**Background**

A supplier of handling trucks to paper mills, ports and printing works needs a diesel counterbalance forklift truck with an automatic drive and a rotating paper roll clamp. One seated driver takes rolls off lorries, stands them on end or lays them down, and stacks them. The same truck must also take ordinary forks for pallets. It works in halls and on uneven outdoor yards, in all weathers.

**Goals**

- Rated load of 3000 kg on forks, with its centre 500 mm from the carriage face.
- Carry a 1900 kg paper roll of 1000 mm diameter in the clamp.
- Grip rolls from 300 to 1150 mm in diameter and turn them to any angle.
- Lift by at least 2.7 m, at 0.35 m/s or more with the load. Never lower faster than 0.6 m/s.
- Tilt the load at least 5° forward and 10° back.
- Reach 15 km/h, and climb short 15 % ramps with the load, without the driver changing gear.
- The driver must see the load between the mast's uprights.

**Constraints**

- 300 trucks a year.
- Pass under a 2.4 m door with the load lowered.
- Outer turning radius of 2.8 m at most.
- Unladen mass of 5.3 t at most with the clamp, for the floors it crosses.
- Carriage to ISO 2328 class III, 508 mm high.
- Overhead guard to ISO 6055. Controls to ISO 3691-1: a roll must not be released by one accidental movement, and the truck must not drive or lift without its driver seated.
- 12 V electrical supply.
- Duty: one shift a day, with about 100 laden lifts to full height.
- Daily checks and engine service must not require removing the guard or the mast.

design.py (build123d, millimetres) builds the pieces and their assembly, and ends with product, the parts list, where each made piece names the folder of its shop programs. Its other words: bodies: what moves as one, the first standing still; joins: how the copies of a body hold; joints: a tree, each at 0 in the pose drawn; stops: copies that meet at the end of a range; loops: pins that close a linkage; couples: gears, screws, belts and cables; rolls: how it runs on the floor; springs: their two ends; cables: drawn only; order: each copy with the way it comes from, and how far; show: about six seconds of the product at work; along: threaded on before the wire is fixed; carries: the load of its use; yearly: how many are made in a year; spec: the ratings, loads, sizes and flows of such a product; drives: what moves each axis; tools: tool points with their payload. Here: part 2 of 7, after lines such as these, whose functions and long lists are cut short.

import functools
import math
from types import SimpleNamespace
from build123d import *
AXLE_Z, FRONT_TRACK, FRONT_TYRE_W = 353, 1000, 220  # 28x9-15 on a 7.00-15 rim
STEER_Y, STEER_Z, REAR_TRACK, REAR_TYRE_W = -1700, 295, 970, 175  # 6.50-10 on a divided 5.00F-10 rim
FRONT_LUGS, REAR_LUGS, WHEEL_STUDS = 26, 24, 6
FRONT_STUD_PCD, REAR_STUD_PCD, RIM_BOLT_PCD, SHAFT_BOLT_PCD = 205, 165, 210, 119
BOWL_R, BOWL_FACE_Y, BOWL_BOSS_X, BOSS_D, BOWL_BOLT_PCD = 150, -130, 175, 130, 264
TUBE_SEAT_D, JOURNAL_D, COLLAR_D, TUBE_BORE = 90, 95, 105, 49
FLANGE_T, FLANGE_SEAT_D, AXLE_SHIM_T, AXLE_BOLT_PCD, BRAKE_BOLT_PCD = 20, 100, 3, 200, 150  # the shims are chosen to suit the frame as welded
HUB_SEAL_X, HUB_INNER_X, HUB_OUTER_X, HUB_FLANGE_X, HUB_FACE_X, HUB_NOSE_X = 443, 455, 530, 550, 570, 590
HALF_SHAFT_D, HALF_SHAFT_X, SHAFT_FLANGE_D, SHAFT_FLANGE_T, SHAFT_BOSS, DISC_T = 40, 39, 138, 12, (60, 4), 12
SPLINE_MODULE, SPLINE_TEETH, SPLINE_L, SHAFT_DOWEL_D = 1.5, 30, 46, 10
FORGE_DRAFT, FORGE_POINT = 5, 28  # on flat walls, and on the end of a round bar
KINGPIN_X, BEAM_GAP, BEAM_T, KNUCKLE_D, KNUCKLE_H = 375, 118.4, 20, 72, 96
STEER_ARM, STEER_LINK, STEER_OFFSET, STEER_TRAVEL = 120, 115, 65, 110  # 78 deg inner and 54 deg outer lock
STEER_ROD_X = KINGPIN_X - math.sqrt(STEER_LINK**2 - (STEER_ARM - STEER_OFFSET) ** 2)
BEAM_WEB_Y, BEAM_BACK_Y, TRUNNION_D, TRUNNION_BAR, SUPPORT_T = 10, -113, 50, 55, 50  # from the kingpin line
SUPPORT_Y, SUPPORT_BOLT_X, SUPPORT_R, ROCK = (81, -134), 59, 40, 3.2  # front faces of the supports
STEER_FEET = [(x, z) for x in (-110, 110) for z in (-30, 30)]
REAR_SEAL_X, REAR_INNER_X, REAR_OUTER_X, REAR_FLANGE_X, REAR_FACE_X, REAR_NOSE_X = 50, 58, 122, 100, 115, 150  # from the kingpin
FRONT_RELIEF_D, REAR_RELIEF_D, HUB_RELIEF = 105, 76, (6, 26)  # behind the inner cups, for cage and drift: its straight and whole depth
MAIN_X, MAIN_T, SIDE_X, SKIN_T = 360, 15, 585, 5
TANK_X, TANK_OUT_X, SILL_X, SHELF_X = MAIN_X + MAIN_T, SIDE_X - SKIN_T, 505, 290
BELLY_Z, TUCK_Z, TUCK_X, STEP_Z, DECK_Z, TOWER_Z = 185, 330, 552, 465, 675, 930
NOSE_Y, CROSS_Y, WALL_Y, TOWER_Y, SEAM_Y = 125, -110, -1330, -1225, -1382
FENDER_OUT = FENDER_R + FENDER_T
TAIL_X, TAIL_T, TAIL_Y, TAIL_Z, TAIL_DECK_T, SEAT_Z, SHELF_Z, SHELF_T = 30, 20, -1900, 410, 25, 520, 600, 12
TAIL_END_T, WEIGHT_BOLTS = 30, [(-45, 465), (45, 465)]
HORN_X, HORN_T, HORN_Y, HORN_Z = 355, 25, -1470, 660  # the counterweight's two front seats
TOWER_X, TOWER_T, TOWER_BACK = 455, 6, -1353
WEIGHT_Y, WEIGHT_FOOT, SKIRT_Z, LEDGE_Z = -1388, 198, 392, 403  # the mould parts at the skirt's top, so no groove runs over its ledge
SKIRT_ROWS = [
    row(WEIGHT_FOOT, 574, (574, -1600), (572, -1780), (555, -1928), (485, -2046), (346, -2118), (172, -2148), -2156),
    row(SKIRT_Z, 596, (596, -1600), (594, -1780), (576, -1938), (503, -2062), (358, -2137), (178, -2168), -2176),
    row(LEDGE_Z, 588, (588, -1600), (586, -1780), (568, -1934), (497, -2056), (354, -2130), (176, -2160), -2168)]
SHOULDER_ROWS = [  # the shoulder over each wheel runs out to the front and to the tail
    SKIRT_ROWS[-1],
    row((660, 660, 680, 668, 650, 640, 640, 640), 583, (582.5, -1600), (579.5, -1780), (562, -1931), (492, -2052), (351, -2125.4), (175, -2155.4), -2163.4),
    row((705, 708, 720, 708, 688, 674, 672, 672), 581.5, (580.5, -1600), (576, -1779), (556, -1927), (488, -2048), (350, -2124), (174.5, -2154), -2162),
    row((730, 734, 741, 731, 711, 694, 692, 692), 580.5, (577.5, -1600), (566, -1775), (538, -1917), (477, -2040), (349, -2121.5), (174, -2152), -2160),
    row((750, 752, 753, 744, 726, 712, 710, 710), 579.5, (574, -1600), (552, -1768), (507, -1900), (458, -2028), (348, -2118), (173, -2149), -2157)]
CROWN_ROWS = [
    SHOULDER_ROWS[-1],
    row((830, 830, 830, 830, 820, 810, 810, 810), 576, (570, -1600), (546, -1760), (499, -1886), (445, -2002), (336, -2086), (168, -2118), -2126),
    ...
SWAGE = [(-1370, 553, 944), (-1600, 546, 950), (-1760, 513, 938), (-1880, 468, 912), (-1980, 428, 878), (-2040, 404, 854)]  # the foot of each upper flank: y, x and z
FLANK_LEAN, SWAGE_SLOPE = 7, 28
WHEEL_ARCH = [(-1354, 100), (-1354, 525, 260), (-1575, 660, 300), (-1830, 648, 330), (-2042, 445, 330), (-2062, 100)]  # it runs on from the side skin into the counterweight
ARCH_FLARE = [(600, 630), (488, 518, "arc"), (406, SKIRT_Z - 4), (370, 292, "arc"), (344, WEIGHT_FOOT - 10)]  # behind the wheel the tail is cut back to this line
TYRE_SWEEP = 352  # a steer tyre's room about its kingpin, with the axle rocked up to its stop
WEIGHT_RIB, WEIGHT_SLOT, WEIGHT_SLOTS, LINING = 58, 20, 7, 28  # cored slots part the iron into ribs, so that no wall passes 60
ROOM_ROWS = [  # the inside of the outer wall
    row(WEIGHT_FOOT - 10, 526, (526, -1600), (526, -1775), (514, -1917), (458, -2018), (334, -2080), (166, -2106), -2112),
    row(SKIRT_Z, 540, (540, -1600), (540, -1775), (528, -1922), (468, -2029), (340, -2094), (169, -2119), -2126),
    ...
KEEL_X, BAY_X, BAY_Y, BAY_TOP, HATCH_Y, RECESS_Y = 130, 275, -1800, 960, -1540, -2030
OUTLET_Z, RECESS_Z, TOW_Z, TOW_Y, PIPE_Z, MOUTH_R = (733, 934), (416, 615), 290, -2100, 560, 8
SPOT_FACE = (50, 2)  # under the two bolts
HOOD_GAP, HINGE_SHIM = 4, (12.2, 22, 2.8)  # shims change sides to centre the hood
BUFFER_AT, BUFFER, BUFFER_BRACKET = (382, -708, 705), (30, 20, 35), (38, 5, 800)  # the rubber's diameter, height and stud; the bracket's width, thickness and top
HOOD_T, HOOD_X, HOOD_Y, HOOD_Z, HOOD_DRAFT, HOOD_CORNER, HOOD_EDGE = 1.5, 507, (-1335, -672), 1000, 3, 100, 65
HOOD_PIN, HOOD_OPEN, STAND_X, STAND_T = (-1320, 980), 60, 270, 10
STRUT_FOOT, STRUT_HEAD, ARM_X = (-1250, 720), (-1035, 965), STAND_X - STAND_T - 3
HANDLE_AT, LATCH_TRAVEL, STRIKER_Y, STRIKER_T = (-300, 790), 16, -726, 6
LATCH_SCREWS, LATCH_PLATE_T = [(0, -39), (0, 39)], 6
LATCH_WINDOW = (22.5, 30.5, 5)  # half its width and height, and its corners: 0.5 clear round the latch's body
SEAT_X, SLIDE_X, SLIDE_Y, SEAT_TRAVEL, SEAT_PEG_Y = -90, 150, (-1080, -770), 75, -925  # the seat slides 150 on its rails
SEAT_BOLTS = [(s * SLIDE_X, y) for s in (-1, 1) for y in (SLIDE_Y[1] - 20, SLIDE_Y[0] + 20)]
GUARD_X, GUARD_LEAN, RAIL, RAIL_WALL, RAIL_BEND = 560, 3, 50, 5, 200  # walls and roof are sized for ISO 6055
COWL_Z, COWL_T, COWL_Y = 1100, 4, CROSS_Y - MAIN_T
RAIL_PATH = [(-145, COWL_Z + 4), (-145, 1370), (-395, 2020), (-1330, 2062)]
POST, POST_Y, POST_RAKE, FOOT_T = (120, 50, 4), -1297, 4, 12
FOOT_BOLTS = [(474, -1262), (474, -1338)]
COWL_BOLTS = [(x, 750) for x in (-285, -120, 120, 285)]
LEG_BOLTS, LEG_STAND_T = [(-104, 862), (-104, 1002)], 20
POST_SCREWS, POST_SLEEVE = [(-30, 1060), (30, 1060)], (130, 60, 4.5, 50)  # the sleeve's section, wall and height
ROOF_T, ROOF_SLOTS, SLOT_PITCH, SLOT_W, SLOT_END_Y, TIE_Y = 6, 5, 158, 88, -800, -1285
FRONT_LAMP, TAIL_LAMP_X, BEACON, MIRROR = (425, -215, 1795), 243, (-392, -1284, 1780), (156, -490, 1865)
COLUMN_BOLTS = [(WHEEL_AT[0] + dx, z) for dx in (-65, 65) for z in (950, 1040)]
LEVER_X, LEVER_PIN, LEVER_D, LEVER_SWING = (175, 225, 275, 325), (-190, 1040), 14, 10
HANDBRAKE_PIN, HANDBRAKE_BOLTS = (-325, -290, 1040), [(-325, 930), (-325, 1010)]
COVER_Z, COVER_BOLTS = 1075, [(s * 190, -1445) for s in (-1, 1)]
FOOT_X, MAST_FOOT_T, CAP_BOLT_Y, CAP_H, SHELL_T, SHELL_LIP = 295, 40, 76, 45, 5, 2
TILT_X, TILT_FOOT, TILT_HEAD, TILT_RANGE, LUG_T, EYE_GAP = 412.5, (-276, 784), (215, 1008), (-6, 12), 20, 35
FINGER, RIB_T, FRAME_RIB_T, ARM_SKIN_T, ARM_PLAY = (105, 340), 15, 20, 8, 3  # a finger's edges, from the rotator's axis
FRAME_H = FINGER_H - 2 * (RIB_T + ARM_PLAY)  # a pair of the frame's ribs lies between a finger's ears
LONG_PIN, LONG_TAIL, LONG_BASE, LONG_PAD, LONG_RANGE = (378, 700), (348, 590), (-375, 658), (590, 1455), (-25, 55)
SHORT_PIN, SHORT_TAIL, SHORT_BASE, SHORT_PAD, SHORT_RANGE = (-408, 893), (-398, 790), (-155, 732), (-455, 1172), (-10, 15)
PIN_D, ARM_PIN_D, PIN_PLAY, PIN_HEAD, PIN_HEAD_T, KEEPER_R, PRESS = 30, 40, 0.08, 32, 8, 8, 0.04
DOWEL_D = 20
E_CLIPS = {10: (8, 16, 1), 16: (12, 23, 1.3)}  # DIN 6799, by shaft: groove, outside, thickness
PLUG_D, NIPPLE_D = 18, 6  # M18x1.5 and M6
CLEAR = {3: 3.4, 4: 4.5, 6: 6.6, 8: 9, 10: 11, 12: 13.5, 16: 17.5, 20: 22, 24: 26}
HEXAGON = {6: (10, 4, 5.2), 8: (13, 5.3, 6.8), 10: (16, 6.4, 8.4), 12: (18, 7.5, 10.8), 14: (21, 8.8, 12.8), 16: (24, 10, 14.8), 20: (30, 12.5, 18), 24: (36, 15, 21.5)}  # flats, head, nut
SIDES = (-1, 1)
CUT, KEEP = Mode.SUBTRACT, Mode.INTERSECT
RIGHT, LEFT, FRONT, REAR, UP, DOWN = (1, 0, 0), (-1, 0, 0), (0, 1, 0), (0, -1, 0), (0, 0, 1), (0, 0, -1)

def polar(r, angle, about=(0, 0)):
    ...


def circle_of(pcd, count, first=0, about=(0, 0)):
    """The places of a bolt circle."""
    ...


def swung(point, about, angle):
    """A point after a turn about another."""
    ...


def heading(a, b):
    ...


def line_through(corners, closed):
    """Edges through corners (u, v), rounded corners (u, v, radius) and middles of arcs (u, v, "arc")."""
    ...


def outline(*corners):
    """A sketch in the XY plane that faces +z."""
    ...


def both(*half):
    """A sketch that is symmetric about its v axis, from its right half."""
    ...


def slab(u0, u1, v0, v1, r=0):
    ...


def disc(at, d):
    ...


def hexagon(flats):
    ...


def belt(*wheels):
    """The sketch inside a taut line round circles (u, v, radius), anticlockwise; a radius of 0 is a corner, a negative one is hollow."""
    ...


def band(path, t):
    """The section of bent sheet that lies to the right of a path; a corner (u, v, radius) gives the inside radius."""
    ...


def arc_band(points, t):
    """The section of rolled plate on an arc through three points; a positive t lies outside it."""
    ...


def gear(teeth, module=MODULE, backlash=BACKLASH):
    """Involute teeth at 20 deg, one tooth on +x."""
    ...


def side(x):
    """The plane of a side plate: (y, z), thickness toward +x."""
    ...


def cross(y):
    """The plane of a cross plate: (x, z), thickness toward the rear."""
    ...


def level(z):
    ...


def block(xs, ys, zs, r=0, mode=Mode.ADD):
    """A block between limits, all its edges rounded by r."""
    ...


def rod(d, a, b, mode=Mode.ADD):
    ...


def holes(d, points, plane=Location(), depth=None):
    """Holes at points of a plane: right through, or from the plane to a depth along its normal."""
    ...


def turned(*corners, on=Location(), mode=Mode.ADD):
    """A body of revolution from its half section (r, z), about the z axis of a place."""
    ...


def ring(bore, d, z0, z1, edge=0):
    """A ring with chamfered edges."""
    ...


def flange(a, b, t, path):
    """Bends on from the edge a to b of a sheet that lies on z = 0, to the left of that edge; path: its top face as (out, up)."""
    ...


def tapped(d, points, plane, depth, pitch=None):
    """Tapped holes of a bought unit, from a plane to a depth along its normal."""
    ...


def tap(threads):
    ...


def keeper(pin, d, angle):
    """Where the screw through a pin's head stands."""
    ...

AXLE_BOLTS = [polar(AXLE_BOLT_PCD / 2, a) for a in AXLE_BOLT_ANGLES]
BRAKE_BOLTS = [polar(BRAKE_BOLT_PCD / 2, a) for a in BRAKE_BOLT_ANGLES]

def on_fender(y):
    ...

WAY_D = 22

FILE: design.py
# ================================================================ counterweight, hood
def eased(rows, count):
    """Rows at even steps, on curves that pass through the given ones and never overshoot them."""
    flat = [[v for point in row for v in point] for row in rows]
    gaps = [math.dist(a, b) for a, b in zip(flat, flat[1:])]
    rates = [[(v - u) / h for u, v in zip(a, b)] for a, b, h in zip(flat, flat[1:], gaps)]
    slopes = [rates[0], *([2 * p * q / (p + q) if p * q > 0 else 0 for p, q in zip(a, b)] for a, b in zip(rates, rates[1:])), rates[-1]]
    out = []
    for i in range(count):
        run, k = i * sum(gaps) / count, 0
        while run > gaps[k]:
            run, k = run - gaps[k], k + 1
        t, h = run / gaps[k], gaps[k]
        row = [(1 + 2 * t) * (1 - t) ** 2 * a + t * (1 - t) ** 2 * h * p + t * t * (3 - 2 * t) * b + t * t * (t - 1) * h * q
               for a, b, p, q in zip(flat[k], flat[k + 1], slopes[k], slopes[k + 1])]
        out.append(list(zip(row[::3], row[1::3], row[2::3])))
    return out + rows[-1:]


def lofted(*bands):
    """A solid through half rows and their mirror images, flat at the front; one band of rows meets the next in a crease."""
    runs = [0, 20, 36, 49, 62, 77, 94, 110]

    def section(half):
        points = [Vector(p) for p in half + [(-x, y, z) for x, y, z in half[-2::-1]]]
        curve = Edge.make_spline(points, parameters=runs + [2 * runs[-1] - r for r in runs[-2::-1]])
        return Wire([curve, Edge.make_line(points[-1], points[0])])

    skin = [face for rows in bands for face in Shell.make_loft([section(half) for half in rows]).faces()]
    return Solid(Shell([Face(section(bands[0][0])), *skin, Face(section(bands[-1][-1]))])).fix()


@functools.cache
def weight_body():
    """The counterweight as the pattern gives it: skirt, ledge and crown, with a flank sunk over the swage of each side."""
    lean, slope = (math.tan(math.radians(angle)) for angle in (FLANK_LEAN, SWAGE_SLOPE))
    flank = Solid.make_loft([cross(y) * line_through([(x - 300 * lean, z + 300), (x, z, 4), (x + 200, z - 200 * slope), (x + 200, z + 300)], True) for y, x, z in SWAGE])
    with BuildPart() as body:
        add(lofted(SKIRT_ROWS[:2], SKIRT_ROWS[1:], eased(SHOULDER_ROWS, 30), eased(CROWN_ROWS, 36)))
        add([flank, flank.mirror(Plane.YZ)], mode=CUT)
    return body.part


def arch_flares(more=0):
    return [Solid.extrude(cross(STEER_Y) * outline(*[(s * (x - more), *z) for x, *z in [*ARCH_FLARE, (800, ARCH_FLARE[-1][1]), (800, ARCH_FLARE[0][1])]]), (0, -600, 0)) for s in SIDES]


def wheel_arch():
    with BuildPart() as arch:
        extrude(side(0) * outline(*WHEEL_ARCH), 700, both=True)
        add(arch_flares())
        extrude(cross(BAY_Y + 10) * both((KEEL_X - 12, 215), (KEEL_X, 665)), 280, mode=CUT)  # the keel that sits on the frame's tail
    return arch.part


def tyre_rooms():
    """A hollow in the ribs behind each steer tyre; it runs out inside the arch's rim and stops short of the keel."""
    z = STEER_Z + KINGPIN_X * math.sin(math.radians(ROCK))
    return [Solid.make_sphere(TYRE_SWEEP, Plane((s * KINGPIN_X, STEER_Y, z), x_dir=(0, 0, -1), z_dir=(1, 0, 0)), -40, 40) for s in SIDES]


def air_outlet(more=0):
    low, top = OUTLET_Z[0] - more, OUTLET_Z[1] + more
    return Solid.make_loft([(cross(y) * both((foot + 0.7 * more, low + d, 20), (head + 1.5 * more, top - d, 12))).outer_wire() for y, foot, head, d in ((BAY_Y + 5, 205, 262, 5), (-2200, 222, 354, -3))])


@functools.cache
def weight_slots():
    """Across the sides and the crown, then along the tail; they open into the wheel arch and the bay's roof, and a lining shuts them off from the other hollows."""
    pitch, half = WEIGHT_RIB + WEIGHT_SLOT, WEIGHT_SLOT / 2
    ys, xs = [WEIGHT_Y - 64 - k * pitch for k in range(WEIGHT_SLOTS)], [k * pitch for k in range(1 - WEIGHT_SLOTS, WEIGHT_SLOTS)]
    linings = [(BAY_X, (BAY_Y, WEIGHT_Y), (0, BAY_TOP - LINING - 8)), (BAY_X, (HATCH_Y, WEIGHT_Y), (0, 1200)), (110, (-2200, RECESS_Y), RECESS_Z), (96, (-2200, TOW_Y + 35), (0, TOW_Z + 32)),
               (17, (-2200, TOW_Y + 30), (0, PIPE_Z)), (110, (-2200, BAY_Y), (460, 470)), (110, (TAIL_Y - 20, BAY_Y), (470, SEAT_Z))]  # bay, hatch, recess, tow slot and pin, bolts, seat
    with BuildPart() as room:
        add(lofted(*zip(ROOM_ROWS, ROOM_ROWS[1:])))
        add([air_outlet(LINING), *arch_flares(LINING + 4)], mode=CUT)
        for x, (y0, y1), (z0, z1) in linings:
            block((-x - LINING, x + LINING), (y0 - LINING, y1 + LINING), (z0 - LINING, z1 + LINING), mode=CUT)
    with BuildPart() as slots:
        extrude([slab(-600, 600, y - half, y + half) for y in ys] + [slab(x - half, x + half, -2200, ys[-1]) for x in xs], 1100)
        add(room.part, mode=KEEP)
    return slots.part


@functools.cache
def weight_hollows():
    """What the core leaves open: radiator bay, air outlet, pipe way, bolt recess, tow slot and the slots for the frame's horns."""
    end = TAIL_Y - TAIL_END_T
    with BuildPart() as core:
        extrude(cross(WEIGHT_Y + 50) * slab(-BAY_X, BAY_X, 480, BAY_TOP, 30), WEIGHT_Y + 50 - BAY_Y)
        extrude(level(900) * slab(-BAY_X, BAY_X, HATCH_Y, WEIGHT_Y + 50, 20), 230)
        add(air_outlet())
        block((-KEEL_X - 10, KEEL_X + 10), (end, BAY_Y + 20), (190, SEAT_Z))
        extrude(cross(BAY_Y + 5) * slab(-34, 34, SEAT_Z - 10, PIPE_Z + 40, 20), BAY_Y - RECESS_Y + 10)
        extrude(cross(RECESS_Y) * both((92, RECESS_Z[0], 14), (116, RECESS_Z[1], 18)), 190)
        for x, z in WEIGHT_BOLTS:
            rod(28, (x, end + 5, z), (x, RECESS_Y - 5, z))
        extrude(cross(TOW_Y + 35) * slab(-96, 96, TOW_Z - 28, TOW_Z + 28, 16), 155)
        rod(84, (0, TOW_Y + 35, TOW_Z), (0, -2220, TOW_Z))
        rod(34, (0, TOW_Y, 228), (0, TOW_Y, RECESS_Z[0] + 5))
        for s in SIDES:
            block((s * (HORN_X - 4), s * (HORN_X + HORN_T + 4)), (HORN_Y - 10, WEIGHT_Y + 50), (480, HORN_Z))
    return core.part


@functools.cache
def weight_outside():
    with BuildPart() as weight:
        add(weight_body())
        add([wheel_arch(), weight_hollows()], mode=CUT)
        fillet([edge for face in weight.faces().filter_by(GeomType.BSPLINE) for mouth in face.inner_wires() for edge in mouth.edges()], MOUTH_R)
        add(tyre_rooms(), mode=CUT)
    return weight.part


def make_counterweight():
    """Ribbed grey iron; it sits on the frame's two horns and its tail, and two bolts on spot faces draw it against the tail's end."""
    with BuildPart() as weight:
        add(weight_outside())
        add(weight_slots(), mode=CUT)
        holes(SPOT_FACE[0], WEIGHT_BOLTS, cross(RECESS_Y), -SPOT_FACE[1])
    return weight.part


def make_tow_pin():
    with BuildPart() as pin:
        turned((0, -168), (12, -168), (15, -162), (15, 0), (23, 0), (24, 1), (24, 23), (21, 26), (0, 26))
    return pin.part


def hood_form(inset):
    """The closed shape that the hood is drawn to; it is trimmed afterwards."""
    with BuildPart() as form:
        extrude(level(600) * slab(-HOOD_X + inset, HOOD_X - inset, -1600 + inset, HOOD_Y[1] - inset), HOOD_Z - 600 - inset, taper=HOOD_DRAFT)
        fillet(form.edges().filter_by(lambda e: abs(e.tangent_at().Z) > 0.9), HOOD_CORNER - inset)
        fillet(form.faces().sort_by(Axis.Z)[-1].edges(), HOOD_EDGE - inset)
    return form.part


HOOD_HANDLE = Pos(0, HOOD_Y[1], 600) * Rot(HOOD_DRAFT, 0, 0) * Pos(HANDLE_AT[0], 0, HANDLE_AT[1] - 600) * Rot(-90, 0, 0)  # on the front wall, z outward
SEAT_LEAD = (SEAT_X, -1215)


def latch_window():
    u, v, r = LATCH_WINDOW
    return slab(-u, u, -v, v, r)


def make_hood():
    with BuildPart() as hood:
        add(hood_form(0))
        add(hood_form(HOOD_T), mode=CUT)
        extrude(level(HOOD_GAP) * side(0) * outline((-600, DECK_Z), (-892, DECK_Z), (TOWER_Y + 7, TOWER_Z), (HOOD_Y[0], TOWER_Z), (HOOD_Y[0], 1100), (-600, 1100)), 600, both=True, mode=KEEP)
        extrude(level(600) * both((600, -600), (600, TOWER_Y + 7), (425, TOWER_Y + 7), (425, -1400)), 500, mode=KEEP)
        holes(CLEAR[8], [(SEAT_X + x, y) for x, y in SEAT_BOLTS])
        holes(WAY_D, [SEAT_LEAD])
        extrude(HOOD_HANDLE * latch_window(), 10, both=True, mode=CUT)
        holes(CLEAR[6], LATCH_SCREWS, HOOD_HANDLE, -10)
    return hood.part


def hood_wall(z):
    """A point (y, z) on the inside of the hood's front wall."""
    return HOOD_Y[1] - HOOD_T - (z - 600) * math.tan(math.radians(HOOD_DRAFT)), z


def make_hood_arm():
    """Carries the seat from the hinge to the hood's front wall."""
    top, (y, nose) = HOOD_Z - HOOD_T, hood_wall(870)
    with BuildPart() as arm:
        extrude(outline((HOOD_Y[0] + 3, top), (HOOD_PIN[0] - 20, 945, 14), (y - 60, 945, 60), (y - 14, nose), (y, nose), (*hood_wall(top), HOOD_EDGE - HOOD_T)), STAND_T)
        holes(12.3, [HOOD_PIN])
        holes(10, [STRUT_HEAD])
    return arm.part


def make_buffer_bracket():
    """Inside the hood's front wall, over a main plate."""
    (_, y, z), (width, t, top) = BUFFER_AT, BUFFER_BRACKET
    with BuildPart() as bracket:
        extrude(side(0) * band([hood_wall(top), (*hood_wall(z), t), (y - 16, z)], t), width / 2, both=True)
        holes(CLEAR[10], [(0, y)])
    return bracket.part


def make_hood_buffer():
    """The shut hood stands on two; their nuts set them down until the latch has no play."""
    d, height, stud = BUFFER
    with BuildPart() as buffer:
        turned((0, 0), (d / 2, 0, 3), (d / 2, height), (5, height), (5, height + stud), (0, height + stud))
    return buffer.part


def make_latch_plate():
    """Doubles the hood's wall behind the latch, which holds the seat down if the truck tips."""
    with BuildPart() as plate:
        extrude(slab(-60, 60, -65, 65, 15) - latch_window(), LATCH_PLATE_T)
        holes(6, LATCH_SCREWS)
    return plate.part


def make_striker():
    """Stands on the fuel tank; the hood's latch bolt shoots into its window, with 1 of play above."""
    x, z = HANDLE_AT
    with BuildPart() as plate:
        extrude(outline((x - 18, DECK_Z), (-SHELF_X, DECK_Z), (x + 18, z - 25), (x + 18, z + 14, 6), (x - 18, z + 14, 6)), STRIKER_T)
        extrude(slab(x - 11, x + 11, z - 16, z + 4.5, 1), STRIKER_T, mode=CUT)
    return plate.part


def make_seat_plate():
    with BuildPart() as plate:
        extrude(slab(-ARM_X, ARM_X, -1100, -770), 4)
        holes(CLEAR[8], [(SEAT_X + x, y) for x, y in SEAT_BOLTS])
    return plate.part


def make_radiator_cover():
    """Its front edge comes down to the hood, and shuts off the top of the fan."""
    front = HOOD_Y[0] + 1
    with BuildPart() as cover:
        extrude(side(-BAY_X + 5) * band([(HATCH_Y + 8, COVER_Z + 2), (front, COVER_Z + 2, 3), (front, HOOD_Z + HOOD_GAP + 4)], 2), 2 * BAY_X - 10)
        holes(CLEAR[8], COVER_BOLTS)
    return cover.part


# ================================================================ overhead guard and cowl
def guard_side(s):
    """The outer face of one side of the guard, which leans inward."""
    return Pos(s * GUARD_X, 0, TOWER_Z) * Rot(0, -s * GUARD_LEAN, 0) * Pos(0, 0, -TOWER_Z)


def guard_x(z, inset):
    """The half width of the guard at a height, so far inside its outer face."""
    return GUARD_X - inset / math.cos(math.radians(GUARD_LEAN)) - (z - TOWER_Z) * math.tan(math.radians(GUARD_LEAN))


def between_rails(inset=RAIL):
    return cross(0) * both((guard_x(700, inset), 700), (guard_x(2300, inset), 2300))


def box_section(w, h, wall):
    return slab(-w / 2, w / 2, -h / 2, h / 2, 2 * wall) - slab(wall - w / 2, w / 2 - wall, wall - h / 2, h / 2 - wall, wall)


ROOF_SLOPE = 180 - heading(*RAIL_PATH[2:])
ROOF = Pos(0, *RAIL_PATH[3]) * Rot(-ROOF_SLOPE, 0, 0)  # on the rails' centre line at their rear ends, y forward along them
ROOF_RUN = math.dist(*RAIL_PATH[2:]) - RAIL_BEND * math.tan(math.radians(heading(*RAIL_PATH[2:]) - heading(*RAIL_PATH[1:3])) / 2)
ROOF_TOP, ROOF_WRAP, ROOF_LIP = RAIL / 2 - 7, 42, 50  # its underside meets the leaning rails where their corners begin
ROOF_R = RAIL_BEND + ROOF_TOP
TIE, MIRROR_PAD_T = (50, 40, 4), 8
REAR_TIE = ROOF * Pos(0, TIE_Y - RAIL_PATH[3][0], ROOF_TOP - ROOF_T - TIE[1] / 2)


def round_roof(angle):
    """A place on the roof's top face, so far round its front bend."""
    return ROOF * Pos(0, ROOF_RUN, -RAIL_BEND) * Rot(-angle, 0, 0) * Pos(0, 0, ROOF_R)


FRONT_TIE = round_roof(ROOF_WRAP) * Pos(0, ROOF_LIP / 2, -ROOF_T - TIE[1] / 2)
MIRROR_FOOT = FRONT_TIE * Pos(MIRROR[0], 0, -TIE[1] / 2 - MIRROR_PAD_T)


def make_guard_rail():
    path = line_through([RAIL_PATH[0], *[(*p, RAIL_BEND) for p in RAIL_PATH[1:3]], RAIL_PATH[3]], False)
    with BuildPart() as rail:
        sweep(Plane(path @ 0, x_dir=UP, z_dir=path % 0) * box_section(RAIL, RAIL, RAIL_WALL), path)
    return rail.part


def make_rail_plug():
    """Bought: a ribbed plastic plug for 50 x 50 tube, with a sloping head."""
    half, r = RAIL / 2 - RAIL_WALL + 0.02, RAIL / 2
    with BuildPart() as plug:
        extrude(slab(-r, r, -r, r, 2 * RAIL_WALL), 26)
        extrude(side(0) * outline((-r, 0), (r, 0), (r, 2), (-r, 26, 3)), r, both=True, mode=KEEP)
        extrude(slab(-half, half, -half, half, RAIL_WALL), -15)
    return plug.part


def post_place(s):
    """On the rear post's axis where it meets its foot, z up the post."""
    return guard_side(s) * Pos(-s * RAIL / 2, POST_Y, TOWER_Z + FOOT_T) * Rot(-POST_RAKE, 0, 0)


def rear_post(s):
    to_post = post_place(s).inverse()
    with BuildPart() as post:
        extrude(level(-50) * box_section(POST[1], POST[0], POST[2]), 1300)
        split(bisect_by=Plane(to_post * level(TOWER_Z + FOOT_T)))
        split(bisect_by=Plane(to_post * guard_side(s) * ROOF * level(-RAIL / 2)), keep=Keep.BOTTOM)
        if s > 0:
            holes(6, POST_SCREWS, side(0), -RAIL)
    return post.part


def make_right_post():
    return rear_post(1)


def make_left_post():
    return rear_post(-1)


def post_sleeve(s):
    depth, width, wall, height = POST_SLEEVE
    with BuildPart() as collar:
        extrude(level(-50) * box_section(width, depth, wall), 50 + height)
        split(bisect_by=Plane(post_place(s).inverse() * level(TOWER_Z + FOOT_T)))
    return collar.part


def make_right_post_sleeve():
    return post_sleeve(1)


def make_left_post_sleeve():
    return post_sleeve(-1)


def make_post_foot():
    with BuildPart() as plate:
        extrude(slab(TOWER_X, GUARD_X + 10, SEAM_Y + 8, TOWER_Y - 1, 8), FOOT_T)
        holes(CLEAR[12], FOOT_BOLTS)
    return plate.part


def roof_tie(place):
    with BuildPart() as tie:
        extrude(side(0) * box_section(*TIE), 600, both=True)
        extrude(place.inverse() * between_rails(), 2000, mode=KEEP)
    return tie.part


def make_rear_tie():
    return roof_tie(REAR_TIE)


def make_front_tie():
    return roof_tie(FRONT_TIE)


def make_mirror_pad():
    with BuildPart() as plate:
        extrude(slab(-14, 48, -14, 14, 6), MIRROR_PAD_T)
        holes(6, [(0, 0)])
    return plate.part


def make_roof():
    corner = ROOF_RUN + ROOF_R * math.tan(math.radians(ROOF_WRAP / 2))
    tip = polar(corner - ROOF_RUN + ROOF_LIP, -ROOF_WRAP, (corner, ROOF_TOP))
    slots = [(k - (ROOF_SLOTS - 1) / 2) * SLOT_PITCH for k in range(ROOF_SLOTS)]
    rear_end, front_end = ROOF * Pos(0, SLOT_END_Y - RAIL_PATH[3][0] + SLOT_W / 2, ROOF_TOP), round_roof(22) * Rot(-7, 0, 0)
    with BuildPart() as form:
        extrude(ROOF * side(0) * band([(TIE_Y - RAIL_PATH[3][0] - TIE[0] / 2, ROOF_TOP), (corner, ROOF_TOP, ROOF_R - ROOF_T), tip], ROOF_T), 600, both=True)
        extrude(between_rails(), 2000, mode=KEEP)
        walls = [tuple((end * level(z)).position)[1:] for end, z in ((rear_end, -80), (rear_end, 80), (front_end, 80), (front_end, -80))]
        for x in slots:
            extrude(side(x) * outline(*walls), SLOT_W / 2, both=True, mode=CUT)
        for end in (rear_end, front_end):
            holes(SLOT_W, [(x, 0) for x in slots], end * level(-20), 40)
    with BuildPart() as roof:  # the edges stand square to the plate, as it is cut flat
        thicken([f for f in form.faces().sort_by(SortBy.AREA)[-6:] if f.normal_at().Z < 0], -ROOF_T)
    return roof.part


LEG_EDGES = [(-35, 792), (-91, COWL_Z - 6), (-218, COWL_Z - 2), (-218, 735)]
LEG_W = 56


def make_left_cowl_leg():
    """Drawn in (y, z) of the guard's side; its flanges point inboard."""
    a, b, c, d = LEG_EDGES
    lip = [(COWL_T, 0, COWL_T), (COWL_T, LEG_W - COWL_T)]
    with BuildPart() as leg:
        extrude(outline(a, b, (b[0], c[1]), c, d, (d[0], on_fender(d[0])[1] + 1), (on_fender(-130)[0], on_fender(-130)[1] + 1, "arc"), (a[0], on_fender(a[0])[1] + 1)), COWL_T)
        flange(a, b, COWL_T, lip)
        flange(c, d, COWL_T, lip)
        holes(CLEAR[12], LEG_BOLTS)
    return leg.part


def make_right_cowl_leg():
    with BuildPart() as leg:
        add(make_left_cowl_leg().mirror(Plane.XY))
    return leg.part


def make_leg_stand():
    """Welded on a fender, inside a cowl leg, which is bolted to it. It leans with the guard, so its foot is cut 1 higher than the fender's arc."""
    back = COWL_Y + 3
    with BuildPart() as stand:
        extrude(outline((back, 740), (-34, 740), (-88, 1026, 10), (back, 1026, 10)), LEG_STAND_T)
        holes(2 * FENDER_OUT, [(0, AXLE_Z + 1.05)])
        holes(12, LEG_BOLTS)
    return stand.part


def make_leg_cap():
    with BuildPart() as plate:
        extrude(slab(-LEG_W / 2, LEG_W / 2, LEG_EDGES[2][0] - 2 * COWL_T, LEG_EDGES[1][0] + 2 * COWL_T, 4), 6)
    return plate.part


def make_cowl():
    """Drawn in (x, z); its top bends toward the driver."""
    r, shelf, top = COWL_T, 488, COWL_Z - 2 * COWL_T
    with BuildPart() as cowl:
        extrude(both((MAIN_X - 5, 720), (MAIN_X - 5, 975, 25), (480, 975, 25), (480, 800), (guard_x(800, COWL_T), 800), (guard_x(top - 16, COWL_T), top - 16), (shelf, top - 16), (shelf, top)), COWL_T)
        flange((shelf, top), (-shelf, top), COWL_T, [(r, 0, r), (r, 100, r), (-35, 100)])
        extrude(cross(COWL_Z) * slab(LEVER_X[0] - 20, LEVER_X[-1] + 20, 38, 92, 10), 8, mode=CUT)
        holes(CLEAR[6], [(POD_AT[0] + x, COWL_Y - POD_AT[1]) for x, _ in POD_SCREWS], cross(COWL_Z), 8)
        holes(16, [(-70, COWL_Y + 180)], cross(COWL_Z), 8)  # the pod's lead
        holes(CLEAR[12], COWL_BOLTS, depth=COWL_T)
        holes(CLEAR[10], COLUMN_BOLTS + HANDBRAKE_BOLTS, depth=COWL_T)
    return cowl.part


LAMP_SCREWS = [(-12, -15), (20, 28)]  # headlamp below, indicator above


def make_lamp_bracket():
    """Level, on the inner face of a front post; drawn about the lamps' middle."""
    x, y, z = FRONT_LAMP
    with BuildPart() as plate:
        extrude(outline((-30, -40, 10), (-30, 48, 10), (guard_x(z + 5, RAIL) - x, 48, 10), (guard_x(z + 5, RAIL) - x, -112), (10, -112)), 5)
        holes(CLEAR[8], LAMP_SCREWS)
    return plate.part


VISOR_H, VISOR_SCREWS = 66, [(-70, -30), (70, -30)]


def make_visor():
    """Over a tail lamp: a strip with a leg that is welded behind the roof tie."""
    with BuildPart() as visor:
        extrude(side(-110) * band([(-68, VISOR_H), (0, VISOR_H, 3), (0, -12)], 3), 220)
        holes(CLEAR[6], VISOR_SCREWS)
    return visor.part


def make_beacon_bracket():
    x, y, z = BEACON
    reach = -guard_x(z + 5, RAIL) - x
    with BuildPart() as plate:
        extrude(belt((0, 0, 45), (reach, 95, 0), (reach, 5, 0)), 5)
        holes(CLEAR[8], [(0, 0)])
    return plate.part


# ================================================================ standard parts
def hex_bolt(d, length):
    flats, head, _ = HEXAGON[d]
    with BuildPart() as bolt:
        extrude(hexagon(flats), head)
        rod(d, (0, 0, -length), (0, 0, 0))
    return bolt.part


def cap_screw(d, length):
    head = {3: 5.5, 4: 7, 6: 10, 8: 13, 10: 16, 12: 18}[d]
    with BuildPart() as screw:
        turned((0, -length), (d / 2, -length), (d / 2, 0), (head / 2, 0), (head / 2, d), (0, d))
        extrude(level(d) * hexagon(round(0.8 * d * 2) / 2), -0.6 * d, mode=CUT)
    return screw.part


def hex_nut(d, thin=False):
    flats, _, height = HEXAGON[d]
    with BuildPart() as nut:
        extrude(hexagon(flats), d / 2 if thin else height)
        holes(d, [(0, 0)])
    return nut.part

def sleeve(bore, d, length, edge=0):
    """A washer, spacer, thrust bearing or lock nut."""
    with BuildPart() as part:
        ring(bore, d, 0, length, edge)
    return part.part


def shaft_seal(shaft, d, width):
    """A lip seal; its lip is drawn 0.4 into the shaft."""
    r, out = shaft / 2, d / 2
    with BuildPart() as seal:
        turned((r + 1.5, 0), (out - 0.8, 0), (out, 0.8), (out, width - 0.8), (out - 0.8, width), (r + 1.5, width), (r - 0.4, width / 2))
    return seal.part


def bush(bore, d, length):
    """A self-lubricating plain bearing, oversize for its press fit."""
    return sleeve(bore, d + PRESS, length, 0.5)


def dowel(d, length):
    with BuildPart() as pin:
        turned((0, 0), (d / 2 - 1, 0), (d / 2, 1), (d / 2, length - 1), (d / 2 - 1, length), (0, length))
    return pin.part


def bearing_ring(bore, d, width, outer, taper=0):
    """One ring of a bearing; the rollers or balls go with the inner one."""
    r = 0.15 * bore + 0.35 * d + 0.05 * outer
    edge, into = (d / 2, -1) if outer else (bore / 2, 1)
    with BuildPart() as part:
        turned((edge, 1), (edge + into, 0), (r + taper, 0), (r - taper, width), (edge + into, width), (edge, width - 1))
    return part.part


STRUT_SHOULDER, HINGE_SHOULDER = 10.5, 16


def shoulder_screw(length):
    with BuildPart() as screw:
        turned((0, -length - 10), (5, -length - 10), (5, -length), (6, -length), (6, 0), (9, 0), (9, 9), (0, 9))
        extrude(level(9) * hexagon(6), -5, mode=CUT)
    return screw.part


def clip_pin(d, grip):
    """A pin with a low head, and a groove for an E-clip beyond its grip."""
    groove, _, t = E_CLIPS[d]
    r, end, tip = (d - PIN_PLAY) / 2, -grip - t - 0.1, -grip - t - 0.1 - d / 5
    with BuildPart() as pin:
        turned((0, tip), (r - 0.5, tip), (r, tip + 0.5), (r, end), (groove / 2, end), (groove / 2, -grip), (r, -grip), (r, 0), (0.7 * d, 0), (0.7 * d, d / 4), (0, d / 4))
    return pin.part


def e_clip(d):
    groove, outside, t = E_CLIPS[d]
    with BuildPart() as clip:
        extrude(disc((0, 0), outside) - disc((0, 0), groove) - slab(0, outside, -0.41 * groove, 0.41 * groove), t)
    return clip.part


def make_grease_nipple():
    """Bought: DIN 71412 A."""
    with BuildPart() as nipple:
        extrude(hexagon(7), 3)
        turned((0, -5.5), (NIPPLE_D / 2, -5.5), (NIPPLE_D / 2, 3), (2.3, 6), (3.25, 8), (2.2, 10.5), (0, 10.5))
    return nipple.part


def make_oil_plug():
    """Bought: DIN 906; it seals in its taper thread."""
    with BuildPart() as plug:
        rod(PLUG_D, (0, 0, -10), (0, 0, 0))
        extrude(hexagon(8), -5, mode=CUT)
    return plug.part


def make_breather():
    with BuildPart() as breather:
        turned((0, -10), (PLUG_D / 2, -10), (PLUG_D / 2, 8), (14, 8), (14, 22, 4), (0, 22))
    return breather.part


def headed_pin(d, length):
    """A pivot pin; a screw through its head keeps it in and stops it turning."""
    r, head = (d - PIN_PLAY) / 2, (d + PIN_HEAD) / 2
    with BuildPart() as pin:
        turned((0, -length), (r - 1.5, -length), (r, 1.5 - length), (r, 0), (head, 0), (head, PIN_HEAD_T - 1), (head - 1, PIN_HEAD_T), (0, PIN_HEAD_T))
        holes(CLEAR[8], [keeper((0, 0), d, 0)])
    return pin.part


def plain_pin(d, length):
    with BuildPart() as pin:
        turned((0, 0), (d / 2 - 1, 0), (d / 2, 1), (d / 2, length - 1), (d / 2 - 1, length), (0, length))
    return pin.part


# ================================================================ hydraulic cylinders (bought): x runs from the foot pin toward the rod's eye
def ram(base, head, pivot, swing, spare=0, **sizes):
    """spare: stroke that is left when it is at its shortest."""
    lengths = [math.dist(base, swung(head, pivot, angle)) for angle in swing]
    drawn = math.dist(base, head)
    return SimpleNamespace(drawn=drawn, travel=[min(lengths) - drawn, max(lengths) - drawn], spare=spare, place=Pos(*base) * Rot(0, 0, heading(base, head)), **sizes)


TILT_RAM = ram(TILT_FOOT, TILT_HEAD, (0, AXLE_Z), TILT_RANGE, bore=80, od=94, rod=35, neck=65, gland=40, foot=(PIN_D, 64, EYE_GAP - 1), eye=(PIN_D, 64, EYE_GAP - 1))
LONG_RAM = ram(LONG_BASE, LONG_TAIL, LONG_PIN, LONG_RANGE, bore=90, od=102, rod=50, neck=45, gland=190,
               foot=(PIN_D + 0.15, 56, FRAME_H - 2 * FRAME_RIB_T - 2), eye=(ARM_PIN_D + 0.2, 66, FRAME_H - 2 * FRAME_RIB_T - 6))
SHORT_RAM = ram(SHORT_BASE, SHORT_TAIL, SHORT_PIN, SHORT_RANGE, bore=70, od=82, rod=40, neck=40, gland=45, foot=LONG_RAM.foot, eye=LONG_RAM.eye)
STRUT_RAM = ram(STRUT_FOOT, STRUT_HEAD, HOOD_PIN, (0, HOOD_OPEN), spare=10, bore=18, od=22, rod=8, neck=20, gland=20, foot=(12.2, 22, 10), eye=(12.2, 22, 10))


def ram_ports(c):
    """Where the two hoses meet a barrel, along it."""
    return c.neck + 20, c.neck + c.bore * 0.65 + c.travel[1] - c.travel[0] + c.gland - 20


def ram_barrel(c, ports=None):
    floor = c.neck + c.bore * 0.2
    end = floor + c.spare + c.bore * 0.45 + c.travel[1] - c.travel[0]
    pin, eye, width = c.foot
    with BuildPart() as barrel:
        rod(c.od, (c.neck, 0, 0), (end + c.gland, 0, 0))
        rod(eye, (0, 0, -width / 2), (0, 0, width / 2))
        block((0, c.neck), (-eye * 0.35, eye * 0.35), (-min(width, c.bore) * 0.45, min(width, c.bore) * 0.45))
        for x in ram_ports(c) if ports else ():
            rod(24, (x, 0, 0), Vector(x, 0, 0) + Vector(ports) * (c.od / 2 + 22))
        if c is LONG_RAM:
            rod(56, (-95, 0, 0), (0, 0, 0))  # the check valve's housing
        if ports:
            rod(7, (0, 0, 0), Vector(LEFT if c is SHORT_RAM else FRONT) * (eye / 2 + 10))  # grease nipple
        rod(c.bore, (floor, 0, 0), (end, 0, 0), CUT)
        rod(c.rod + 0.2, (end, 0, 0), (end + c.gland, 0, 0), CUT)
        holes(pin, [(0, 0)])
    return barrel.part


def ram_rod(c):
    start = c.neck + c.bore * 0.2 + c.spare - c.travel[0]
    pin, eye, width = c.eye
    with BuildPart() as part:
        rod(c.bore - 0.2, (start, 0, 0), (start + c.bore * 0.45, 0, 0))
        rod(c.rod, (start, 0, 0), (c.drawn - eye * 0.8, 0, 0))
        rod(min(c.rod, width) - 1, (start, 0, 0), (c.drawn, 0, 0))
        rod(eye, (c.drawn, 0, -width / 2), (c.drawn, 0, width / 2))
        if c is not STRUT_RAM:
            rod(7, (c.drawn, 0, 0), (c.drawn, eye / 2 + 10, 0))  # grease nipple
        holes(pin, [(c.drawn, 0)])
    return part.part


def make_valve_cap():
    with BuildPart() as cap:
        turned((28, 0), (37, 0), (37, 62, 14), (0, 62), (0, 55), (28, 55))
    return cap.part


# ================================================================ drive axle: turned pieces stand on z, which is the distance from the truck's middle
BOWL_BOLTS = circle_of(BOWL_BOLT_PCD, 6)
FRONT_STUDS, SHAFT_BOLTS = circle_of(FRONT_STUD_PCD, WHEEL_STUDS, 30), circle_of(SHAFT_BOLT_PCD, 8, 22.5)
SHAFT_DOWELS = circle_of(SHAFT_BOLT_PCD, 4)
BOWL_PLUGS = [Rot(-angle, 0, 0) * level(BOWL_R) for angle in (30, 105, 170)]  # breather, filler at the oil's level, drain
FRONT_BEARINGS = ((75, 115, 25), (65, 100, 23))  # 32015 X and 32013 X
FLANGE_X = TANK_X + AXLE_SHIM_T + FLANGE_T


def axle_bowl(boss_x=BOWL_BOSS_X, face_y=BOWL_FACE_Y):
    with BuildPart() as bowl:
        turned((0, face_y), (BOWL_R - 4, face_y), (BOWL_R, 0), (*polar(BOWL_R, 45), "arc"), (0, BOWL_R), on=Rot(-90, 0, 0))
        rod(BOSS_D, (-boss_x, 0, 0), (boss_x, 0, 0))
        turned((119, face_y), (115, 0), (*polar(115, 45), "arc"), (0, 115), (0, face_y), on=Rot(-90, 0, 0), mode=CUT)
    return bowl.part


def make_axle_bowl():
    with BuildPart() as bowl:
        add(axle_bowl())
        holes(TUBE_SEAT_D, [(0, 0)], side(0))
        holes(12, BOWL_BOLTS, cross(BOWL_FACE_Y), -30)
        for place in BOWL_PLUGS:
            holes(PLUG_D, [(0, 0)], place * level(5), -50)
    return bowl.part


def make_axle_tube():
    (inner, _, inner_w), (outer, _, outer_w) = FRONT_BEARINGS
    seat, shoulder, thread = (TUBE_SEAT_D - 0.1) / 2, FOOT_X + MAST_FOOT_T + SHELL_LIP + 0.5, HUB_OUTER_X + outer_w - 2
    with BuildPart() as tube:
        turned((TUBE_BORE / 2, 122), (seat - 1, 122), (seat, 123), (seat, BOWL_BOSS_X), (JOURNAL_D / 2, BOWL_BOSS_X), (JOURNAL_D / 2, shoulder), (COLLAR_D / 2, shoulder),
               (COLLAR_D / 2, FLANGE_X - FLANGE_T), (FLANGE_SEAT_D / 2, FLANGE_X - FLANGE_T), (FLANGE_SEAT_D / 2, FLANGE_X),
               (45, FLANGE_X), (45, HUB_INNER_X - 1), (44, HUB_INNER_X), (inner / 2, HUB_INNER_X), (inner / 2, HUB_INNER_X + inner_w + 2), (outer / 2, HUB_INNER_X + inner_w + 20),
               (outer / 2, thread - 1), (outer / 2 - 1, thread), (28.5, thread), (28.5, thread + 4), (30, thread + 4), (30, thread + 20), (28.5, thread + 21.5), (TUBE_BORE / 2, thread + 21.5))  # M60x2
    return tube.part


def make_axle_flange():
    """Welded against a shoulder of its tube."""
    with BuildPart() as plate:
        extrude(disc((0, 0), AXLE_BOLT_PCD + 50), FLANGE_T)
        holes(FLANGE_SEAT_D + 0.1, [(0, 0)])
        holes(16, AXLE_BOLTS + BRAKE_BOLTS)
    return plate.part


def make_axle_shim():
    """Slides in from behind, between frame and flange, once the axle is on. A pack of 0 to 6 in leaves of 0.5 and 1, drawn as one"""
    r = COLLAR_D / 2 + 1
    with BuildPart() as shim:
        extrude(disc((0, 0), AXLE_BOLT_PCD + 50) - belt((0, 0, r), (AXLE_BOLT_PCD, 0, r)), AXLE_SHIM_T)
        holes(CLEAR[16], AXLE_BOLTS)
    return shim.part


def make_brake():
    """Bought: back plate, two lined shoes and the wheel cylinder of a 314 drum brake."""
    with BuildPart() as brake:
        ring(92, 336, FLANGE_X, FLANGE_X + 6)
        for first in (12, 192):
            extrude(level(FLANGE_X + 6) * arc_band([polar(156, first + 78 * k) for k in range(3)], -16), 95)
        rod(42, (-122, -55, FLANGE_X + 26), (-122, 55, FLANGE_X + 26))
        rod(24, (135, -45, FLANGE_X + 17), (135, 45, FLANGE_X + 17))
        holes(CLEAR[16], BRAKE_BOLTS)
    return brake.part


def make_brake_drum():
    face = HUB_FLANGE_X - 12
    with BuildPart() as drum:
        turned((157, FLANGE_X + 9), (169, FLANGE_X + 9), (166, face - 10), (150, HUB_FLANGE_X), (73, HUB_FLANGE_X), (73, face), (145, face), (157, face - 16))
        holes(20.5, FRONT_STUDS)
    return drum.part


def hub_relief(d, neck, cup):
    """The half section of a hub's bore from its neck to the back of the inner cup."""
    straight, whole = HUB_RELIEF
    return (neck, cup + whole), (d / 2, cup + straight), (d / 2, cup)


def make_front_hub():
    (_, inner, inner_w), (_, outer, _) = FRONT_BEARINGS
    r, neck, inner, outer = 122.5, 46, inner - PRESS, outer - PRESS
    with BuildPart() as hub:
        turned((61, HUB_SEAL_X), (71.5, HUB_SEAL_X), (72.5, HUB_SEAL_X + 1), (72.5, HUB_FLANGE_X), (r, HUB_FLANGE_X), (r, HUB_FACE_X), (69, HUB_FACE_X), (69, HUB_NOSE_X - 1), (68, HUB_NOSE_X),
               (outer / 2 + 1, HUB_NOSE_X), (outer / 2, HUB_NOSE_X - 1), (outer / 2, HUB_OUTER_X), (neck, HUB_OUTER_X), *hub_relief(FRONT_RELIEF_D, neck, HUB_INNER_X + inner_w),
               (inner / 2, HUB_INNER_X + inner_w), (inner / 2, HUB_INNER_X), (60, HUB_INNER_X), (60, HUB_SEAL_X + 1))
        holes(20, FRONT_STUDS)
        holes(10, SHAFT_BOLTS, level(HUB_NOSE_X), -26)
        holes(SHAFT_DOWEL_D - PRESS, SHAFT_DOWELS, level(HUB_NOSE_X), -18)
    return hub.part


def half_shaft_blank(stock=0):
    """The shaft and its flange in one; the forging has stock on what is turned, and draft on the flange's faces."""
    spline, body, rim, (boss, boss_h) = SPLINE_MODULE * (SPLINE_TEETH + 2) / 2, HALF_SHAFT_D / 2, SHAFT_FLANGE_D / 2 + stock, SHAFT_BOSS
    back, face, point = HUB_NOSE_X - stock, HUB_NOSE_X + SHAFT_FLANGE_T + stock, math.tan(math.radians(FORGE_POINT))
    rise, end = rim * math.tan(math.radians(FORGE_DRAFT)), HALF_SHAFT_X + SPLINE_L
    with BuildPart() as shaft:
        if stock:
            extrude(cross(rim) * both((0, back - rise), (rim, back), (rim, face), (0, face + rise)), 2 * rim)
            rod(2 * rim, (0, 0, back - 20), (0, 0, face + 20), KEEP)
        else:
            turned((0, back), (rim, back), (rim, face), (boss / 2, face), (boss / 2, face + boss_h), (0, face + boss_h))
        turned((0, HALF_SHAFT_X - point * spline), (spline + stock, HALF_SHAFT_X + point * stock), (spline + stock, end - 3 * stock), (body, end + 3 * (spline - body), 20),
               (body, HUB_NOSE_X - 22, 20), (30, HUB_NOSE_X - 8), (30, HUB_NOSE_X), (0, HUB_NOSE_X))
    return shaft.part


def make_half_shaft():
    with BuildPart() as shaft:
        add(half_shaft_blank())
        extrude(level(HALF_SHAFT_X - 5) * (disc((0, 0), 60) - gear(SPLINE_TEETH, SPLINE_MODULE, 0.05)), SPLINE_L + 16, mode=CUT)
        holes(CLEAR[10], SHAFT_BOLTS)
        holes(SHAFT_DOWEL_D + 0.02, SHAFT_DOWELS)
    return shaft.part


def tyre(r, width, bead_r, bead_w, lugs, middle):
    """An industrial tyre with staggered cross lugs."""
    half, depth, pitch = width / 2, 0.06 * r, 2 * math.pi * r / lugs
    section = [(bead_r, bead_w / 2), (bead_r + 0.085 * r, bead_w / 2), (bead_r + 0.085 * r, half - 9), (0.76 * r, half, "arc"), (0.9 * r, half - 6), (r - 16, half - 13, 14), (r - 5, half - 32)]
    groove = band([(0, half + 5), (0, 0.55 * half), (0.42 * pitch, 0.16 * half), (0.3 * pitch, -0.2 * half)], 0.15 * pitch)
    with BuildPart() as part:
        turned(*section, (r, 0, "arc"), *[(c[0], -c[1], *c[2:]) for c in section[::-1]], on=level(middle))
        cutter = Solid.extrude(side(r - depth) * groove, (depth + 5, 0, 0)).fuse(Solid.make_box(0.09 * r, 0.15 * pitch, 30, Plane((0.87 * r, -0.15 * pitch, half - 16))))
        add([level(middle) * Rot(0, 0, 360 * (k + turn / 180 * 0.92) / lugs) * Rot(turn, 0, 0) * cutter for k in range(lugs) for turn in (0, 180)], mode=CUT)
    return part.part


def make_front_tyre():
    return tyre(AXLE_Z, FRONT_TYRE_W, 190, 178, FRONT_LUGS, FRONT_TRACK / 2)


def make_rear_tyre():
    return tyre(STEER_Z, REAR_TYRE_W, 127, 130, REAR_LUGS, REAR_TRACK / 2 - KINGPIN_X)


def make_front_rim():
    a, b, face = FRONT_TRACK / 2 - 89, FRONT_TRACK / 2 + 89, HUB_FACE_X + DISC_T
    with BuildPart() as rim:
        turned((178, a - 10), (219, a - 10, 4), (219, a), (190, a), (190, b), (219, b), (219, b + 13, 6), (200, b + 13, 4), (196, b + 5), (190, b + 14, 3), (178, b + 14, 4), (176, face - 22),
               (160, face - 22, 8), (136, face, 20), (69.5, face), (69.5, HUB_FACE_X), (131, HUB_FACE_X), (172, face - 36), (178, face - 36))
        holes(CLEAR[20], FRONT_STUDS)
    return rim.part


# ================================================================ steer axle: about the middle of the beam, or standing on z from the kingpin outward
REAR_STUDS, REAR_BEARINGS = circle_of(REAR_STUD_PCD, WHEEL_STUDS, 30), ((45, 85, 21), (30, 62, 17))  # 30209 and 30206
KING_BUSH, LINK_BUSH, LINK_T, LINK_PLAY = (PIN_D, 38, 35), (DOWEL_D + 0.06, 26, BEAM_T), 10, 0.5
LINK_TOP = BEAM_T / 2 + LINK_PLAY + LINK_T


def make_beam_plate():
    front, back = BEAM_WEB_Y + BEAM_T, BEAM_BACK_Y - BEAM_T
    with BuildPart() as plate:
        extrude(belt((KINGPIN_X, 0, 32), (100, front, 0), (-100, front, 0), (-KINGPIN_X, 0, 32), (-270, -98, -50), (-110, back + 40, 40), (110, back + 40, 40), (270, -98, -50)), BEAM_T)
        holes(PIN_D, [(s * KINGPIN_X, 0) for s in SIDES])
        holes(8, [keeper((s * KINGPIN_X, 0), PIN_D, 90 + s * 90) for s in SIDES])
    return plate.part


def make_beam_web():
    with BuildPart() as plate:
        extrude(slab(-325, 325, -BEAM_GAP / 2, BEAM_GAP / 2), BEAM_T)
        holes(TRUNNION_BAR + 0.1, [(0, 0)])
        holes(CLEAR[12], STEER_FEET)
    return plate.part


def make_beam_back():
    with BuildPart() as plate:
        extrude(slab(-70, 70, -BEAM_GAP / 2, BEAM_GAP / 2), BEAM_T)
        holes(TRUNNION_BAR + 0.1, [(0, 0)])
    return plate.part


def trunnion(rough=False):
    """It is welded into the beam from inside. The journal stays rough until both are cut in one line on the welded beam."""
    bar, r, shoulder, top = TRUNNION_BAR / 2, (TRUNNION_D - 0.1) / 2, BEAM_T + 0.5, BEAM_T + 1 + SUPPORT_T
    journal = [(bar, top - 1 - bar + r)] if rough else [(bar, shoulder), (r, shoulder), (r, top - 1)]
    with BuildPart() as stub:
        turned((0, 0), (bar - 1, 0), (bar, 1), *journal, (r - 1, top), (0, top))
    return stub.part


def make_trunnion():
    return trunnion()


def make_rock_stop():
    with BuildPart() as stop:
        extrude(slab(-30, 30, 0, 31), BEAM_T)
    return stop.part


def axle_support(stock=0):
    """Its stem leaves room for a socket of 38 on the bolts; the blank has stock on its foot, which is milled to the bore."""
    top, r, ear = TAIL_Z - STEER_Z, SUPPORT_R, SUPPORT_BOLT_X + 15
    with BuildPart() as support:
        extrude(both((0, -r), (*polar(r, -45), "arc"), (r, 0), (r, top - 25), (ear, top - 25), (ear, top + stock)), SUPPORT_T)
        holes(TRUNNION_D + 10, [(0, 0)])
    return support.part


def make_axle_support():
    with BuildPart() as support:
        add(axle_support())
        holes(CLEAR[16], [(s * SUPPORT_BOLT_X, SUPPORT_T / 2) for s in SIDES], cross(0))
    return support.part


def knuckle_blank(stock=0):
    """Boss, steering arm and spindle in one forging; the spindle stands on z, the kingpin lies along y and the arm along -x."""
    (inner, _, inner_w), (outer, _, outer_w) = REAR_BEARINGS
    seal, thread, slope = REAR_SEAL_X - 4, REAR_OUTER_X + outer_w - 2, math.tan(math.radians(FORGE_DRAFT))
    if stock:
        spindle = [(27.5 + stock, seal), (27.5 + stock, REAR_INNER_X + stock), (inner / 2 + stock, REAR_INNER_X + 8), (inner / 2 + stock, REAR_INNER_X + inner_w + 4), (outer / 2 + stock, REAR_OUTER_X),
                   (outer / 2 + stock, thread + 14), (10.5, thread + 21), (0, thread + 23.4)]
    else:
        spindle = [(29, seal), (27.5, seal), (27.5, REAR_INNER_X - 1), (26.5, REAR_INNER_X), (inner / 2, REAR_INNER_X), (inner / 2, REAR_INNER_X + inner_w + 2), (inner / 2 - 1, REAR_INNER_X + inner_w + 3),
                   (outer / 2, REAR_OUTER_X - 4), (outer / 2, thread - 1), (outer / 2 - 1, thread), (10.5, thread), (10.5, thread + 4), (12, thread + 4), (12, thread + 18), (10.5, thread + 19.5), (0, thread + 19.5)]  # M24x2
    top = KNUCKLE_H / 2 + stock
    with BuildPart() as knuckle:
        turned((0, -top), (KNUCKLE_D / 2 - slope * top, -top), (KNUCKLE_D / 2, 0), (KNUCKLE_D / 2 - slope * top, top), (0, top), on=Rot(90, 0, 0))
        extrude(cross(0) * belt((-STEER_ARM, 0, 23), (0, 0, 32)), BEAM_T / 2, both=True, taper=FORGE_DRAFT)
        turned((0, 0), (31, 0), (31, seal - 6), *spindle)
    return knuckle.part


def make_knuckle():
    with BuildPart() as knuckle:
        add(knuckle_blank())
        holes(KING_BUSH[1], [(0, 0)], cross(0))
        holes(LINK_BUSH[1], [(-STEER_ARM, 0)], cross(0))
        holes(NIPPLE_D, [(0, 0)], side(0), KNUCKLE_D)  # greases the kingpin between its bushes
    return knuckle.part


def make_steering_link():
    with BuildPart() as link:
        extrude(belt((0, 0, 18), (STEER_LINK, 0, 18)), LINK_T)
        holes(DOWEL_D - PRESS, [(0, 0), (STEER_LINK, 0)])
    return link.part


def make_link_pin():
    """Pressed through both links up to its head, with a circlip below; grease goes down its axis and out into the bush."""
    r, clip = DOWEL_D / 2, -2 * LINK_TOP
    with BuildPart() as pin:
        turned((0, clip - 5), (r - 1, clip - 5), (r, clip - 4), (r, clip - 1.3), (9.5, clip - 1.3), (9.5, clip), (r, clip), (r, 0), (14, 0), (14, 5), (13, 6), (0, 6))
        holes(NIPPLE_D, [(0, 0)], level(6), -9 - LINK_TOP)
        holes(3, [(0, -LINK_TOP)], side(0), r)
    return pin.part


STEER_BARREL_THREADS = tapped(12, STEER_FEET, cross(BEAM_WEB_Y), 24)


def make_steering_barrel():
    y, inside = -STEER_OFFSET, STEER_TRAVEL + 15
    with BuildPart() as barrel:
        rod(84, (-inside - 14, y, 0), (inside + 14, y, 0))
        for s in SIDES:
            block((s * 92, s * 128), (y, BEAM_WEB_Y), (-41, 41))
            rod(22, (s * 115, y, 0), (s * 115, y - 46, 0))
        rod(70, (-inside, y, 0), (inside, y, 0), CUT)
        holes(40.2, [(y, 0)], side(0))
        tap(STEER_BARREL_THREADS)
    return barrel.part


def make_steering_rod():
    y, x = -STEER_OFFSET, STEER_ROD_X
    with BuildPart() as part:
        rod(40, (26 - x, y, 0), (x - 26, y, 0))
        rod(69.8, (-15, y, 0), (15, y, 0))
        extrude(belt((-x, y, 17), (x, y, 17)), BEAM_T / 2, both=True)
        extrude([disc((s * x, y), 40) for s in SIDES], BEAM_T / 2, both=True)
        holes(LINK_BUSH[1], [(-x, y), (x, y)])
    return part.part
